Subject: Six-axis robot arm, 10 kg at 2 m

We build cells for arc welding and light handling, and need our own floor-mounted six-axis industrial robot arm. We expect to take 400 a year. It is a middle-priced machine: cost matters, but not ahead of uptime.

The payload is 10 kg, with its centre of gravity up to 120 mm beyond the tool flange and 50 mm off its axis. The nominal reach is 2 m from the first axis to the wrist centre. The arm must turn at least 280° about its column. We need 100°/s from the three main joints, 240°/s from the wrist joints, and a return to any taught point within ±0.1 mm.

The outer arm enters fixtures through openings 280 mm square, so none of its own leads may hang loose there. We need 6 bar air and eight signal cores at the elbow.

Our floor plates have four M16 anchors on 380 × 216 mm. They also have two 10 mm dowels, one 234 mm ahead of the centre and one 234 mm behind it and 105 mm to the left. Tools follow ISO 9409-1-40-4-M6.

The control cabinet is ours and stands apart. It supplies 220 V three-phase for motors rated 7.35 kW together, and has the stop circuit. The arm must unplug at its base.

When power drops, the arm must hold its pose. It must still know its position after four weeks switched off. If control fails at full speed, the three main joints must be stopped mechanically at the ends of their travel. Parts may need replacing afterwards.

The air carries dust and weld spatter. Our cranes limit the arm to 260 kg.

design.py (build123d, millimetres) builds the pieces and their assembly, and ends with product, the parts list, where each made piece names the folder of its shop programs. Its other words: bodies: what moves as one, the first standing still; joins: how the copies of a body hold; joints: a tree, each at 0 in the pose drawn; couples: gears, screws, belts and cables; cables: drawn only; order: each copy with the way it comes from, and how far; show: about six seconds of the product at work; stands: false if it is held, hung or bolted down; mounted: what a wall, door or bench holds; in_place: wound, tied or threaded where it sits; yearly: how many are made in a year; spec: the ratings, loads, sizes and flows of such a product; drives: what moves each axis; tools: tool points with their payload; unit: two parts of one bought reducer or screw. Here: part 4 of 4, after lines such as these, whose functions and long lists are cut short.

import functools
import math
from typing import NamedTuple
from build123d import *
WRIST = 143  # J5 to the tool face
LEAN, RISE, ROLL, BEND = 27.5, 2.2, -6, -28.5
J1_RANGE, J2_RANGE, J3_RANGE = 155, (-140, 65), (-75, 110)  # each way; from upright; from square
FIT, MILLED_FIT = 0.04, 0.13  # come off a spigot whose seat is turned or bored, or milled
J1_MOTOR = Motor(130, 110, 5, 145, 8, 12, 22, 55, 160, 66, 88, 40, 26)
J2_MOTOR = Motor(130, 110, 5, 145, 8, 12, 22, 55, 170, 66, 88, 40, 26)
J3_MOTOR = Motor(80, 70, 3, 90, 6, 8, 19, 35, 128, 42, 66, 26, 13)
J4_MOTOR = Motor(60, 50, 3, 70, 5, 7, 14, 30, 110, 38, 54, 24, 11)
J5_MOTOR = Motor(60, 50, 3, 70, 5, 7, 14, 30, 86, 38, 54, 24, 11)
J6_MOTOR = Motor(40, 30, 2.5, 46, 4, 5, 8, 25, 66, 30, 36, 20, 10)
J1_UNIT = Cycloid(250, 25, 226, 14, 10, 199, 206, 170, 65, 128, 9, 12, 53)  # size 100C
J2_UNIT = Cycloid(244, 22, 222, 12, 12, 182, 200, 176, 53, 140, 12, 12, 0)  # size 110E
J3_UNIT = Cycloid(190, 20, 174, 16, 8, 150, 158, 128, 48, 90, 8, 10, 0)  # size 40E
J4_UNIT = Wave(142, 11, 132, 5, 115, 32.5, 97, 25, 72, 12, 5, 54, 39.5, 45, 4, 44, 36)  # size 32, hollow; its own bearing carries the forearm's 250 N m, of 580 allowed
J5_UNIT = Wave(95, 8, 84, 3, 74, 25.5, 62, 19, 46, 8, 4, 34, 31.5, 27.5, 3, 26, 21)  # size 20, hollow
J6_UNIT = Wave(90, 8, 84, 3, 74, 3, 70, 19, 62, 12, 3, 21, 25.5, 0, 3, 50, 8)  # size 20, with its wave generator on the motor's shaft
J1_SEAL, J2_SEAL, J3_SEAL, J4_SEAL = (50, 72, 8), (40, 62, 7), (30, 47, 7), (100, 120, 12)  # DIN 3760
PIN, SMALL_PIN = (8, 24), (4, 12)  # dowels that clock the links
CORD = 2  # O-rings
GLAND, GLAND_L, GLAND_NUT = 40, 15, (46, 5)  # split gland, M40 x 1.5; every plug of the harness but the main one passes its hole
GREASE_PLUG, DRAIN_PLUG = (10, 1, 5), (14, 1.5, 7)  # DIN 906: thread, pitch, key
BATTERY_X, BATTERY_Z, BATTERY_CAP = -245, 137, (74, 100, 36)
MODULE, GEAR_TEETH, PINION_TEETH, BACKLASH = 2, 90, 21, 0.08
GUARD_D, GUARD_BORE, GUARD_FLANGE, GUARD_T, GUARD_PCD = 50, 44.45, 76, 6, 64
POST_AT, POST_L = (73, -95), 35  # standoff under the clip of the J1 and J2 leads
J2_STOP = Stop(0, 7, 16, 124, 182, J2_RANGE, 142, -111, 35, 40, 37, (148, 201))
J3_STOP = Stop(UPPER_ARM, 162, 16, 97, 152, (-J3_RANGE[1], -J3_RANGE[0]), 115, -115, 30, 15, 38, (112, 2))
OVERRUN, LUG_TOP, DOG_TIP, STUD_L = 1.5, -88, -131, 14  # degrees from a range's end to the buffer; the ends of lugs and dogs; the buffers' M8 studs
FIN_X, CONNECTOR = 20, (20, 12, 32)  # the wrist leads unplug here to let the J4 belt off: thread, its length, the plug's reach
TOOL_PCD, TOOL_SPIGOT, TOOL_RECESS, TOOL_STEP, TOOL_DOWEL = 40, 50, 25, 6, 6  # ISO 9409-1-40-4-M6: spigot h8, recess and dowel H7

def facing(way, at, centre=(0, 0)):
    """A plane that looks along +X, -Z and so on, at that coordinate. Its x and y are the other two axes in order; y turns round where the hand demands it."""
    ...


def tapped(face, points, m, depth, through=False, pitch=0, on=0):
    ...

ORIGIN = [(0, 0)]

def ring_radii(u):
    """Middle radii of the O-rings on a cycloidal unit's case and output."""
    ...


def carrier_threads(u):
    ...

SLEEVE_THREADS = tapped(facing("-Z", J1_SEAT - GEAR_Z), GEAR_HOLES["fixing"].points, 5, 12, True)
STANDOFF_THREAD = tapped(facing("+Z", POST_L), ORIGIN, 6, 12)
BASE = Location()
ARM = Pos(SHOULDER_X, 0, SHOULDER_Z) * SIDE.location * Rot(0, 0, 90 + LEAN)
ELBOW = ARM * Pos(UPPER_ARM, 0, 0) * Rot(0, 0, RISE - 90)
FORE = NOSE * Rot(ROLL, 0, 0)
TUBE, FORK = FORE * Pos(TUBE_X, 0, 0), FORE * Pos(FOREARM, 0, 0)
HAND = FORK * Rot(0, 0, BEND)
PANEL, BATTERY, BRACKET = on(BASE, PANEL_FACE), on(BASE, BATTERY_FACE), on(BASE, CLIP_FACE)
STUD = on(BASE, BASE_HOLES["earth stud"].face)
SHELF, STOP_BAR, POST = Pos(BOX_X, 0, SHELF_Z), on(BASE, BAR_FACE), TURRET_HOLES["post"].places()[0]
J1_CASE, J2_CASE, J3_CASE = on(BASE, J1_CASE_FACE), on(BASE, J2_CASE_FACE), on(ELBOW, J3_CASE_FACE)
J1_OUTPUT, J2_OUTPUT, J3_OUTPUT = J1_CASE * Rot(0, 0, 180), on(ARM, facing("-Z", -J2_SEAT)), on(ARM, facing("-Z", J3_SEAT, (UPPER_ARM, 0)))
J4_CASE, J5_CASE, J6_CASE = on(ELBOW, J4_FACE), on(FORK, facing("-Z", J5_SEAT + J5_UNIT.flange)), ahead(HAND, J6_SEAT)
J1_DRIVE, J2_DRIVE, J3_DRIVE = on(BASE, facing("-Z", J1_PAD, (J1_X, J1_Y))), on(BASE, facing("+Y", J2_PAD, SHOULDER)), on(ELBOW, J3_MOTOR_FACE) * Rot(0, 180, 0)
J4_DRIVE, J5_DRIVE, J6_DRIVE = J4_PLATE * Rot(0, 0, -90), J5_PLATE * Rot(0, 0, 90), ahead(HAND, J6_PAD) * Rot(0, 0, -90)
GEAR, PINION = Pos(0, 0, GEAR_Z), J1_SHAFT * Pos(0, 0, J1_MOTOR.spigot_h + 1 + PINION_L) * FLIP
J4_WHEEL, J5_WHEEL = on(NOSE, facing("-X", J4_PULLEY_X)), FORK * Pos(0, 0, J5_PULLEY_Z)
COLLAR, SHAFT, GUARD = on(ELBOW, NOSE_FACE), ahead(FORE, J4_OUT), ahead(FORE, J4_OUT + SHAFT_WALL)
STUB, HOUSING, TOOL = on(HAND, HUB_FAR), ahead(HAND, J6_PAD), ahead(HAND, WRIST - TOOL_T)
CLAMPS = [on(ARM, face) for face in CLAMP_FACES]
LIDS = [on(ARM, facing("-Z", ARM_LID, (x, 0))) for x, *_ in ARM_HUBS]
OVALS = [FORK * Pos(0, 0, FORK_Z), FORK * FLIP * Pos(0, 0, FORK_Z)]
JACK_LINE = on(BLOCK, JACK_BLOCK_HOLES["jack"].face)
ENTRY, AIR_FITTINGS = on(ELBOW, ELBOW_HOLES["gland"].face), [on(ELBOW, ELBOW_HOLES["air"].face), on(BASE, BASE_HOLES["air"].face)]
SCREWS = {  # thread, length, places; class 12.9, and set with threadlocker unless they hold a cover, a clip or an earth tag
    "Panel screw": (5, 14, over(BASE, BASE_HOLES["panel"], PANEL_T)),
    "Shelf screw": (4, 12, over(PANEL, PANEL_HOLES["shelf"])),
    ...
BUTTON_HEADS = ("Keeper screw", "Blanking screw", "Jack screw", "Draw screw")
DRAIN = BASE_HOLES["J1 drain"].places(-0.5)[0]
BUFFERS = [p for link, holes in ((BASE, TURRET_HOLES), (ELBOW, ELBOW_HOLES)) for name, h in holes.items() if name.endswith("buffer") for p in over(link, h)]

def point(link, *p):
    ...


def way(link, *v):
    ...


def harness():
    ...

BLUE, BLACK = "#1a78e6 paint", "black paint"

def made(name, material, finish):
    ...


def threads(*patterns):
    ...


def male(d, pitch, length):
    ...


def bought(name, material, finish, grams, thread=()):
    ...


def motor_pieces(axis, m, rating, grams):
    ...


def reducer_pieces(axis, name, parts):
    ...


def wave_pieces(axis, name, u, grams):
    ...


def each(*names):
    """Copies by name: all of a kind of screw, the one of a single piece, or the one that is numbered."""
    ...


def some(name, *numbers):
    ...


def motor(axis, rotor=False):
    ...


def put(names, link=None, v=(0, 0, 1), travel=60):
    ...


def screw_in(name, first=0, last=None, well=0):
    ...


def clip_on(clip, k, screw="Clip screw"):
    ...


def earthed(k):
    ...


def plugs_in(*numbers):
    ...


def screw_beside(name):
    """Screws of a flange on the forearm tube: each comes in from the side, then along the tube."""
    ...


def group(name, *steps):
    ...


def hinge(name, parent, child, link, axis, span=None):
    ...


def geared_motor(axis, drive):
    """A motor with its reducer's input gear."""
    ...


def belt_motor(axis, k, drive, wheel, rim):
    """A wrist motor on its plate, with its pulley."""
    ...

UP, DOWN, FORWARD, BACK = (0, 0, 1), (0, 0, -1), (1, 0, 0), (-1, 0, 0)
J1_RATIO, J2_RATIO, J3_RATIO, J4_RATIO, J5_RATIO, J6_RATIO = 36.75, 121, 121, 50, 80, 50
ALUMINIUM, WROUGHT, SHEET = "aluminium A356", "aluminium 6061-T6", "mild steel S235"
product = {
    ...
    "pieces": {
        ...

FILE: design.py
        **made("Battery cap", ALUMINIUM, BLACK),
        **made("J1 guard tube", "steel C45", "blackened steel"),
        **made("Turret", "ductile iron", BLUE),
        **made("Stop block", "steel C45", "blackened steel"),
        **made("Stop bar", "steel C45", "blackened steel"),
        **made("Centre gear", "alloy steel 42CrMo4", "steel"),
        **made("Pinion", "alloy steel 42CrMo4", "steel"),
        **made("Harness bracket", SHEET, BLACK),
        **made("Upper arm", ALUMINIUM, BLUE),
        **made("Shoulder lid", "aluminium 5052-H32", BLUE),
        **made("Elbow lid", "aluminium 5052-H32", BLUE),
        **made("J2 clamp ring", "steel C45", "blackened steel"),
        **made("J3 clamp ring", "steel C45", "blackened steel"),
        **made("Elbow housing", ALUMINIUM, BLUE),
        **made("Motor cap", ALUMINIUM, BLUE),
        **made("Rear cover", ALUMINIUM, BLUE),
        **made("J4 pulley", WROUGHT, "aluminium"),
        **made("J5 pulley", WROUGHT, "aluminium"),
        **made("Motor pulley", WROUGHT, "aluminium"),
        **made("J5 motor pulley", WROUGHT, "aluminium"),
        **made("Pulley keeper", SHEET, "zinc steel"),
        **made("J5 pulley keeper", SHEET, "zinc steel"),
        **made("Motor plate", SHEET, "zinc steel"),
        **made("Tension block", WROUGHT, "aluminium"),
        **made("Collar", WROUGHT, BLUE),
        **made("Forearm shaft", "steel C45", BLUE),
        **made("J4 guard tube", WROUGHT, "aluminium"),
        **made("Forearm tube", ALUMINIUM, BLUE),
        **made("Wrist fork", ALUMINIUM, BLUE),
        **made("Wrist cover", ALUMINIUM, BLUE),
        **made("Wrist body", ALUMINIUM, BLUE),
        **made("Stub shaft", "steel C45", "blackened steel"),
        **made("J6 housing", WROUGHT, BLUE),
        **made("J6 ring", WROUGHT, BLUE),
        **made("Tool flange", "steel C45", "blackened steel"),
        **motor_pieces("J1", J1_MOTOR, "130 frame, 2 kW, 6.4 N m", 10500),
        **motor_pieces("J2", J2_MOTOR, "130 frame, 3 kW, 9.55 N m", 12500),
        **motor_pieces("J3", J3_MOTOR, "80 frame, 1.2 kW, 4 N m", 4500),
        **motor_pieces("J4", J4_MOTOR, "60 frame, 600 W, 1.91 N m", 2200),
        **motor_pieces("J5", J5_MOTOR, "60 frame, 400 W, 1.27 N m", 1700),
        **motor_pieces("J6", J6_MOTOR, "40 frame, 150 W, 0.48 N m", 800),
        **reducer_pieces("J1", "cycloidal reducer, hollow, size 100C, 36.75 to 1, 980 N m", [("case", 7300), ("carrier", 10900, carrier_threads(J1_UNIT)), ("input", 1300, SLEEVE_THREADS)]),
        **reducer_pieces("J2", "cycloidal reducer, size 110E, 121 to 1, 1078 N m", [("case", 4400), ("output", 12500, carrier_threads(J2_UNIT)), ("input", 500)]),
        **reducer_pieces("J3", "cycloidal reducer, size 40E, 121 to 1, 412 N m", [("case", 3300), ("output", 5750, carrier_threads(J3_UNIT)), ("input", 250)]),
        **wave_pieces("J4", "strain wave reducer, size 32 hollow-shaft unit, 50 to 1, 76 N m", J4_UNIT, (3060, 900, 400)),
        **wave_pieces("J5", "strain wave reducer, size 20 hollow-shaft unit, 80 to 1, 34 N m", J5_UNIT, (888, 276, 180)),
        **wave_pieces("J6", "strain wave reducer, size 20 simple unit with keyed wave generator, 50 to 1, 25 N m", J6_UNIT, (240, 260, 200)),
        "J4 belt": bought("timing belt HTD 5M, 9 wide, endless, 325 long, 65 teeth", "rubber", "black rubber", 12),
        "J5 belt": bought("timing belt HTD 5M, 9 wide, endless, 485 long, 97 teeth", "rubber", "black rubber", 17),
        **{f"Gear bearing {ring} ring": bought("ball bearing 6812-2RS C3, 60 x 78 x 10", "bearing steel", "ground steel", 52) for ring in ("outer", "inner")},
        **{f"Arm bearing {ring} ring": bought("ball bearing 6816-2RS C4, 80 x 100 x 10", "bearing steel", "ground steel", 75) for ring in ("outer", "inner")},
        **{f"J{k + 1} seal": bought("rotary shaft seal %d x %d x %d, type A, fkm" % size, "rubber", "black rubber", size[1] // 2) for k, size in enumerate((J1_SEAL, J2_SEAL, J3_SEAL, J4_SEAL))},
        **{f"J{k + 1} {side} O-ring": {"bought": f"ORING {2 * r - CORD:g}x{CORD}"} for k, u in enumerate((J1_UNIT, J2_UNIT, J3_UNIT)) for side, r in zip(("case", "output"), ring_radii(u))},
        "J1 guard O-ring": {"bought": f"ORING {GUARD_D}x{CORD}"},
        **{f"Main {half}": bought("heavy-duty modular connector, size 10B, 500 V, coded frame for three modules, bulkhead housing and hood", "aluminium", "grey paint", grams) for half, grams in (("socket", 190), ("plug", 280))},
        "Wrist connector": bought("hybrid connector M20 x 1.5, 24 poles and screen, 250 V 8 A, panel socket and plug with cable clamp", "brass", "zinc steel", 70, male(CONNECTOR[0], 1.5, CONNECTOR[1])),
        "Harness gland": bought("split conduit gland M40 x 1.5, for conduit of 28, nylon", "PA6", "black plastic", 45, male(GLAND, 1.5, GLAND_L)),
        "Gland nut": bought("lock nut for a gland M40 x 1.5, brass", "brass", "zinc steel", 26, threads(tapped(facing("+Z", GLAND_NUT[1]), ORIGIN, GLAND, GLAND_NUT[1], True, 1.5))),
        "User socket": bought("signal socket M16 x 1.5, 8 poles, with cap", "brass", "black plastic", 25, male(16, 1.5, 12)),
        "Air fitting": bought("bulkhead air fitting M10 x 1, 6 mm tube", "brass", "blackened steel", 15, male(10, 1, 9)),
        **{name: bought("headless screw plug DIN 906, M%d x %g, steel, hexagon socket %d" % size, "steel", "blackened steel", grams, male(*size[:2], 8)) for name, size, grams in (("Grease plug", GREASE_PLUG, 4), ("Drain plug", DRAIN_PLUG, 8))},
        **{name: bought(f"polyurethane stop buffer {stop.d} x {stop.h}, 92 Shore A, M8 stud", "TPU", "black rubber", grams, male(8, 1.25, STUD_L)) for name, stop, grams in (("Stop buffer", J2_STOP, 65), ("Elbow buffer", J3_STOP, 28))},
        "Harness clip": bought("P-clip 28 mm, 15 wide, rubber-lined steel, M6", "steel", "zinc steel", 22),
        "Bundle clip": bought("P-clip 20 mm, 15 wide, rubber-lined steel, M6", "steel", "zinc steel", 17),
        "Standoff": bought(f"hexagon standoff M6 x {POST_L}, male and female, steel", "steel", "blackened steel", 23, male(6, 1, 10) + threads(STANDOFF_THREAD)),
        "Tube bush": bought("push-on end bush for tube of 50, nylon", "PA6", "black plastic", 10),
        "Lead clip": bought("P-clip 10 mm, 12 wide, rubber-lined steel, M5", "steel", "zinc steel", 6.5),
        "Earth tag": bought("ring terminal M5, 4 mm2, bare", "copper", "tin", 1.5),
        "Earth washer": bought("toothed lock washer DIN6798 A M5, spring steel", "steel", "zinc steel", 0.3),
        "Board spacer": bought("spacer sleeve 3.2 x 6 x 5, nylon", "PA6", "white plastic", 0.2),
        "Pinion washer": bought("end washer 8.4 x 36 x 5, hardened steel", "steel", "zinc steel", 38),
        "Plate washer": {"bought": "ISO7089 M5"},
        "Jack nut": {"bought": "ISO4032 M3"},
        **{name: bought(f"diamond locating pin without shoulder, shank {d} m6, head {d - FIT:g}, {length} long, hardened and ground", "steel", "ground steel", grams)
           for name, (d, length), grams in (("Hub dowel", PIN, 8), ("Output dowel", SMALL_PIN, 1))},
        "Tube dowel": {"bought": "ISO2338 %dx%d" % SMALL_PIN},
        **{name: {"bought": f"{'ISO7380' if name in BUTTON_HEADS else 'ISO4762'} M{m}x{length}", "finish": "blackened steel"} for name, (m, length, _) in SCREWS.items()},
    },
    "bodies": {
        "base": each("Base"),
        "turret": each("Turret", "Stop block", "Stop screw", "J1 reducer case", "J1 case screw", "J1 case O-ring", "Gear bearing outer ring", *some("J1 seal", 1, 2), *motor("J1"), "J1 motor screw", "Harness bracket", "Bracket screw", "Harness clip-1",
                       "Clip screw-1", "Standoff", "Bundle clip-2", "Clip screw-6", "J2 reducer case", "J2 case screw", "J2 case O-ring", "J2 seal", *motor("J2"), "J2 motor screw", *some("Grease plug", 1, 2, 3), *some("Stop buffer", 1, 2)),
        "upper arm": each("Upper arm", "J2 reducer output", "J2 output screw", "J2 output O-ring", "J3 reducer output", "J3 output screw", "J3 output O-ring", *some("Hub dowel", 2, 3), "Shoulder lid", "Elbow lid",
                          "Lid screw", "J2 clamp ring", "J3 clamp ring", *some("Grease plug", 5, 6), *some("Harness clip", 3, 4), *some("Clip screw", 3, 4), "Earth tag-2", "Earth washer-2", "Earth screw-2"),
        "elbow": each("Elbow housing", "J3 reducer case", "J3 case screw", "J3 case O-ring", "J3 seal", *motor("J3"), "J3 motor screw", "Motor cap", "Motor cap screw", "Rear cover", "Rear cover screw", "Blanking screw",
                      "Harness gland", "Gland nut", "Wrist connector", "User socket", "Air fitting", "J4 reducer housing", "J4 case screw", *motor("J4"), "J4 motor screw", "Motor plate-1", "J4 plate screw", *some("Plate washer", 1, 2, 3, 4), "J4 belt",
                      "Draw screw", "Collar", "Collar screw", "J4 seal", "Grease plug-4", *some("Elbow buffer", 1, 2)),
        "forearm": each("Forearm tube", "Forearm shaft", "J4 reducer output", "J4 output screw", "Output dowel-1", "J4 guard tube", "J4 guard screw", "Tube screw", *some("Tube dowel", 1, 2), "Wrist fork", "Fork screw",
                        *some("Wrist cover", 1, 2), "Wrist cover screw", "J5 reducer housing", "J5 case screw", *motor("J5"), "J5 motor screw", "Motor plate-2", "J5 plate screw", *some("Plate washer", 5, 6, 7, 8),
                        "J5 belt", "Tension block", "Block screw", "Jack screw", "Jack nut", "Arm bearing outer ring", *some("Lead clip", 1, 2), "Lead clip screw"),
        "wrist": each("Wrist body", "J5 reducer output", "J5 output screw", "Stub shaft", "Stub screw", "Arm bearing inner ring", "Output dowel-2", "J6 housing", "J6 housing screw", *motor("J6"), "J6 motor screw", "J6 reducer housing",
                      "J6 ring", "J6 ring screw"),
        "flange": each("Tool flange", "J6 reducer output", "Tool flange screw", "Output dowel-3"),
        "J1 gear": each("Centre gear", "J1 reducer input", "Gear screw", "Gear bearing inner ring"),
        "J1 rotor": each("J1 motor rotor", "Pinion", "Pinion washer", "Pinion screw"),
        "J2 rotor": each("J2 motor rotor", "J2 reducer input", "J2 draw bolt"),
        "J3 rotor": each("J3 motor rotor", "J3 reducer input", "J3 draw bolt"),
        "J4 input": each("J4 reducer input", "J4 pulley", "J4 pulley screw"),
        "J4 rotor": each("J4 motor rotor", "Motor pulley-1", "Pulley keeper-1", "Keeper screw-1"),
        "J5 input": each("J5 reducer input", "J5 pulley", "J5 pulley screw"),
        "J5 rotor": each("J5 motor rotor", "J5 motor pulley", "J5 pulley keeper", "Keeper screw-2"),
        "J6 rotor": each("J6 motor rotor", "J6 reducer input", "J6 input screw"),
    },
    # Liquid sealant also closes the pinion's end washer, the draw bolts, the strain wave units' seats, the tool flange and the rims of covers, lids and connector plate; it holds nothing
    "joins": [[*each(a, b), "press"] for a, b in (
        ("Gear bearing inner ring", "Centre gear"), ("J1 seal-1", "Turret"), ("J1 seal-2", "Turret"), ("J2 seal", "Turret"), ("J3 seal", "Elbow housing"), ("J4 seal", "Collar"),
        ("Arm bearing inner ring", "Stub shaft"), ("Tube bush", "J1 guard tube"), ("Output dowel-1", "Forearm shaft"), ("Output dowel-2", "Wrist body"), ("Output dowel-3", "Tool flange"),
        ("Hub dowel-1", "Base"), ("Hub dowel-2", "Upper arm"), ("Hub dowel-3", "Upper arm"), ("Tube dowel-1", "Forearm shaft"), ("Tube dowel-2", "Wrist fork"))],
    "joints": [
        hinge("J1", "base", "turret", BASE, UP, [-J1_RANGE, J1_RANGE]),
        hinge("J2", "turret", "upper arm", J2_OUTPUT, DOWN, [end - LEAN for end in J2_RANGE]),
        hinge("J3", "upper arm", "elbow", J3_CASE, DOWN, [end - RISE for end in J3_RANGE]),
        hinge("J4", "elbow", "forearm", J4_CASE, UP, [-180 - ROLL, 180 - ROLL]),
        hinge("J5", "forearm", "wrist", J5_CASE, DOWN, [-115 - BEND, 115 - BEND]),
        hinge("J6", "wrist", "flange", J6_CASE, UP, [-360, 360]),
        hinge("J1 gear", "turret", "J1 gear", GEAR, UP),
        hinge("J1 rotor", "turret", "J1 rotor", J1_DRIVE, DOWN),
        hinge("J2 rotor", "turret", "J2 rotor", J2_DRIVE, DOWN),
        hinge("J3 rotor", "elbow", "J3 rotor", J3_DRIVE, DOWN),
        hinge("J4 input", "elbow", "J4 input", J4_CASE, UP),
        hinge("J4 rotor", "elbow", "J4 rotor", J4_DRIVE, UP),
        hinge("J5 input", "forearm", "J5 input", J5_CASE, DOWN),
        hinge("J5 rotor", "forearm", "J5 rotor", J5_DRIVE, UP),
        hinge("J6 rotor", "wrist", "J6 rotor", J6_DRIVE, UP),
    ],
    "couples": [
        {"follows": "J1 gear", "drive": "J1", "ratio": -J1_RATIO, "between": each("J1 reducer input", "J1 reducer carrier"), "unit": True},
        {"follows": "J1 rotor", "drive": "J1 gear", "ratio": -GEAR_TEETH / PINION_TEETH, "between": each("Pinion", "Centre gear")},
        {"follows": "J2 rotor", "drive": "J2", "ratio": J2_RATIO, "between": each("J2 reducer input", "J2 reducer output"), "unit": True},
        {"follows": "J3 rotor", "drive": "J3", "ratio": -J3_RATIO, "between": each("J3 reducer input", "J3 reducer output"), "unit": True},
        {"follows": "J4 input", "drive": "J4", "ratio": -J4_RATIO, "between": each("J4 reducer input", "J4 reducer output"), "unit": True},
        {"follows": "J4 rotor", "drive": "J4 input", "between": each("Motor pulley-1", "J4 pulley"), "belt": "J4 belt-1"},
        {"follows": "J5 input", "drive": "J5", "ratio": -J5_RATIO, "between": each("J5 reducer input", "J5 reducer output"), "unit": True},
        {"follows": "J5 rotor", "drive": "J5 input", "between": each("J5 motor pulley", "J5 pulley"), "belt": "J5 belt-1"},
        {"follows": "J6 rotor", "drive": "J6", "ratio": -J6_RATIO, "between": each("J6 reducer input", "J6 reducer output"), "unit": True},
    ],
    # Cycloidal axes: motor torque x ratio x 0.8. Strain wave axes: (torque at the input - the unit's idle drag) x ratio x 0.85, which leaves
    # J4 (1.91 x 40 / 32 - 0.85) x 50 x 0.85 = 65, J5 (1.27 x 32 / 36 - 0.35) x 80 x 0.85 = 53, J6 (0.48 - 0.15) x 50 x 0.85 = 14 N m. None is rated above its reducer.
    "drives": [{"joint": axis, "by": each(f"{axis} motor stator", f"{axis} motor rotor"), "rated": rated, "peak": peak, "speed": speed, "brake": True}
               for axis, rated, peak, speed in (("J1", 800, 2400, 110), ("J2", 920, 2690, 146), ("J3", 385, 1020, 134), ("J4", 63, 137, 273), ("J5", 34, 74, 240), ("J6", 11, 33, 342))],
    "tools": [{"on": "Tool flange-1", "at": [round(c, 2) for c in point(HAND, WRIST, 0, 0)], "payload_kg": 10}],
    # All rails come from the control cabinet through the two main plugs, whose frames carry earth and screens.
    #   Near plug, J1 and J2: two 3-pole 40 A modules for the 6 phases, and a 17-pole 10 A module for 4 brake and 8 encoder cores.
    #   Far plug, J3 to J6: a 20-pole 16 A double module for 12 phases and 8 brake cores, and a 25-pole module for 16 encoder and 8 user cores.
    #   Motor power, 3 x 220 V and earth, one servo amplifier an axis: J1 11 A and J2 16 A (2.5 mm2, own 10 mm leads); J3 7 A (1 mm2), J4 3.8 A, J5 2.8 A, J6 1.5 A (0.5 mm2) in the harness.
    #   The cabinet has the breaker and fuses; each amplifier limits its motor to three times that current, and trips on overload.
    #   Brakes, 24 V, 3.3 A in all, from the cabinet's brake relays: one pair in each power lead.
    #   Encoders, 5 V, 0.15 A each, and a shielded serial pair, from each amplifier: the thinner lead of each motor.
    #   Encoder backup, 3.6 V, 0.6 mA, from the battery board, whose resistor limits a short to 36 mA: a red lead to the back of each main socket, and on in the encoder leads.
    #   User signals, 24 V, 2 A, and air, 6 bar, from the inlet on the base: in the harness to the socket and the fitting on the elbow.
    #   The cabinet's two-channel stop circuit takes the torque off all amplifiers and drops the brakes.
    #   Earth, 4 mm2: green leads to the base, its connector plate and, out of the harness, the upper arm. Turret, elbow, fork and wrist body are bonded by their motors' earth cores, through bare seats.
    # The harness is a finished part: its leads run unbroken from the far socket to their own plugs, which go one by one through the J1 tube and the gland's hole; clips and gland close round it.
    # It twists by less than 180 degrees a metre at J1, J2 and J3. The loose leads in the J1 tube and the forearm are torsion cable for 360 degrees a metre, and turn by 250 at most.
    # The wrist is wired on the bench, and its plug then drawn back through the forearm and the J4 tube to the wrist connector. A lead of several cores is drawn as one line
    "cables": harness(),
    "order": [
        put("Base"), put("Stop bar", STOP_BAR, UP, 20), screw_in("Bar screw"),
        group("J1 reducer", put(["J1 reducer case", "J1 reducer carrier", "J1 reducer input"]), put("Centre gear", GEAR), screw_in("Gear screw"), put(["Gear bearing outer ring", "Gear bearing inner ring"], GEAR),
              put("J1 case O-ring", BASE, UP, 100)),
        group("turret", put("Turret"), put("J1 seal-1", BASE, DOWN, 130), put("@J1 reducer", BASE, DOWN, 130),
              screw_in("J1 case screw"), put("J1 output O-ring", BASE, DOWN), put("Stop block", BASE, DOWN), screw_in("Stop screw")),
        put("Hub dowel-1", BASE, UP, 80), put("@turret", BASE, UP, 80), screw_in("J1 carrier screw"), put("J1 guard O-ring", BASE, DOWN, 140), put("J1 guard tube", BASE, DOWN, 340), screw_in("J1 guard screw"),
        put("Tube bush", BASE, UP, 12), *earthed(3), put("Earth washer-4", STUD), screw_in("Earth screw", 3), put("Air fitting-2", AIR_FITTINGS[1]),
        group("J1 drive", put(motor("J1", True)), put("Pinion", J1_DRIVE, UP, 70), put("Pinion washer", J1_DRIVE), screw_in("Pinion screw")),
        put("J1 seal-2", BASE), put("@J1 drive", BASE, UP, 300), screw_in("J1 motor screw", well=J1_MOTOR.stator_l + J1_MOTOR.brake_l),
        put("Standoff", POST, UP, 15), *clip_on("Bundle clip-2", 6), *plugs_in(1, 2, 3), put("Drain plug", DRAIN, UP, 15),
        put("J2 seal", J2_DRIVE, DOWN), put("J2 case O-ring", J2_CASE), put(["J2 reducer case", "J2 reducer output"], J2_CASE, UP, 140), screw_in("J2 case screw"),
        geared_motor("J2", J2_DRIVE), put("@J2 drive", J2_DRIVE, DOWN, 140), screw_in("J2 motor screw", well=J2_MOTOR.stator_l + J2_MOTOR.brake_l),
        *[put(f"Stop buffer-{k + 1}", BUFFERS[k], UP, 20) for k in (0, 1)],
        put("Harness bracket", BASE, UP, 20), screw_in("Bracket screw"), *clip_on("Harness clip-1", 1),
        group("upper arm", put("Upper arm"), put(some("Hub dowel", 2, 3), ARM, UP, 20)),
        put("J2 output O-ring", J2_CASE), put("@upper arm", J2_CASE, UP, 160), put("J2 clamp ring", CLAMPS[0], UP, 90), screw_in("J2 output screw"), *plugs_in(5, 6),
        *earthed(2), *clip_on("Harness clip-3", 3), *clip_on("Harness clip-4", 4),
        group("J4 reducer", put(["J4 reducer housing", "J4 reducer output", "J4 reducer input"]), put("J4 pulley", J4_WHEEL), screw_in("J4 pulley screw")),
        belt_motor("J4", 1, J4_DRIVE, "Motor pulley", "Pulley keeper"),
        group("collar", put("Collar"), put("J4 seal", COLLAR)),
        geared_motor("J3", J3_DRIVE),
        group("elbow", put("Elbow housing"), put("J3 seal", ELBOW, UP, 140), put("J3 case O-ring", J3_CASE), put(["J3 reducer case", "J3 reducer output"], J3_CASE, UP, 110), screw_in("J3 case screw"),
              put("@J3 drive", ELBOW, UP, 190), screw_in("J3 motor screw"), put("J3 output O-ring", J3_CASE),
              put("Harness gland", ENTRY), {**put("Gland nut"), "path": [way(ELBOW, 0, 0, 60), way(ELBOW, -150, 0, 0)]},
              put("Wrist connector", J4_CASE, UP, 150), put("@J4 reducer", J4_CASE, UP, 90), screw_in("J4 case screw"), put("@collar", COLLAR), screw_in("Collar screw"),
              put("Forearm shaft", SHAFT, UP, 70), put("Output dowel-1", SHAFT), screw_in("J4 output screw"),
              put("J4 guard tube", SHAFT, UP, 150), screw_in("J4 guard screw"), put("Tube dowel-1", SHAFT, UP, 20),
              put("@J4 drive", ELBOW, BACK, 220), put(some("Plate washer", 1, 2, 3, 4), ELBOW, BACK, 180), screw_in("J4 plate screw"),
              {**put("J4 belt"), "in_place": "wound"},  # it comes in hung on the motor's pulley, and slips over the rimless face of the other while the motor is slid in
              screw_in("Draw screw"),  # tightens the belt before the plate is clamped
              put("User socket", ELBOW), put("Air fitting", ELBOW), screw_in("Blanking screw"),
              *plugs_in(4), *[put(f"Elbow buffer-{k + 1}", BUFFERS[k + 2], UP, 20) for k in (0, 1)]),
        put("@elbow", ELBOW, UP, 80), put("J3 clamp ring", CLAMPS[1], UP, 90), screw_in("J3 output screw"),
        put("Forearm tube", FORE, FORWARD), *screw_beside("Tube screw"),
        group("J5 reducer", put(["J5 reducer housing", "J5 reducer output", "J5 reducer input"]), put("J5 pulley", J5_WHEEL), screw_in("J5 pulley screw")),
        group("J6 drive", put("J6 housing"), put(motor("J6", True), HOUSING, DOWN), screw_in("J6 motor screw")),
        group("stub", put("Stub shaft"), put(["Arm bearing outer ring", "Arm bearing inner ring"], STUB, DOWN)),
        group("tool flange", put("Tool flange"), put("Output dowel-3", HOUSING, DOWN, 15)),
        belt_motor("J5", 2, J5_DRIVE, "J5 motor pulley", "J5 pulley keeper"),
        group("tensioner", put("Tension block"), put("Jack nut", JACK_LINE), screw_in("Jack screw")),
        group("wrist", put("Wrist fork"), *clip_on("Lead clip-2", 2, "Lead clip screw"), put("Wrist body", FORK, FORWARD, 160), put("@J5 reducer", FORK), screw_in("J5 case screw"),
              put("Output dowel-2", FORK, DOWN, 140), screw_in("J5 output screw"), put("@stub", FORK, DOWN), screw_in("Stub screw"),
              put("@J6 drive", HOUSING, UP, 160), screw_in("J6 housing screw"), put(["J6 reducer housing", "J6 reducer output", "J6 reducer input"], HOUSING), screw_in("J6 input screw"),
              put("J6 ring", HOUSING), screw_in("J6 ring screw"), put("@tool flange", HOUSING), screw_in("Tool flange screw"),
              put("@J5 drive", FORK, UP, 150), put(some("Plate washer", 5, 6, 7, 8), FORK), screw_in("J5 plate screw"), put("@tensioner", FORK), screw_in("Block screw"),
              {**put("J5 belt"), "in_place": "wound"},  # looped over the pulleys with the motor slid in; the jack screw then tightens it
              *clip_on("Lead clip-1", 1, "Lead clip screw"), put("Tube dowel-2", FORK, BACK, 20)),
        put("@wrist", FORE, FORWARD), *screw_beside("Fork screw"),
        put("Wrist cover-1", OVALS[0]), screw_in("Wrist cover screw", 0, 12), put("Wrist cover-2", OVALS[1]), screw_in("Wrist cover screw", 12),
        put("Motor cap", ELBOW, UP, 110), screw_in("Motor cap screw"), put("Rear cover", ELBOW, BACK), screw_in("Rear cover screw"),
        put(["Shoulder lid", "Elbow lid"], LIDS[0]), screw_in("Lid screw"),
        group("panel", put("Connector plate"), put("Clip shelf", PANEL, DOWN), screw_in("Shelf screw"), put(["Main socket-1", "Main plug-1"], PANEL), put(["Main socket-2", "Main plug-2"], PANEL), screw_in("Socket screw"),
              *earthed(1), *clip_on("Harness clip-2", 2), *clip_on("Bundle clip-1", 5)),
        put("@panel", PANEL, UP, 80), screw_in("Panel screw"),
        put(some("Board spacer", 1, 2, 3, 4), BASE), put("Battery board", BASE), screw_in("Board screw"), put("Battery cap", BASE), screw_in("Battery cap screw", well=BATTERY_CAP[2]),
    ],
    "show": [
        {"move": {"J1": -60, "J2": -45, "J3": 5, "J5": -25}, "seconds": 1.3},
        {"move": {"J2": -68, "J3": 3, "J5": 0, "J6": 90}, "seconds": 0.7},
        {"move": {"J1": 20, "J2": -20, "J3": 20, "J4": 90, "J5": 60, "J6": -90}, "seconds": 1.3},
        {"move": {"J1": 100, "J2": -62, "J3": 8, "J4": 0, "J5": -10, "J6": 270}, "seconds": 1.4},
        {"move": {"J1": 0, "J2": 0, "J3": 0, "J4": 0, "J5": 0, "J6": 0}, "seconds": 1.5},
    ],
    "stands": False,
    "mounted": ["Base-1"],
    "spec": {"grams": 230000, "volts": 220, "watts": 7350, "mates": [["Tool flange-1", f"PCD {TOOL_PCD}"]]},
}
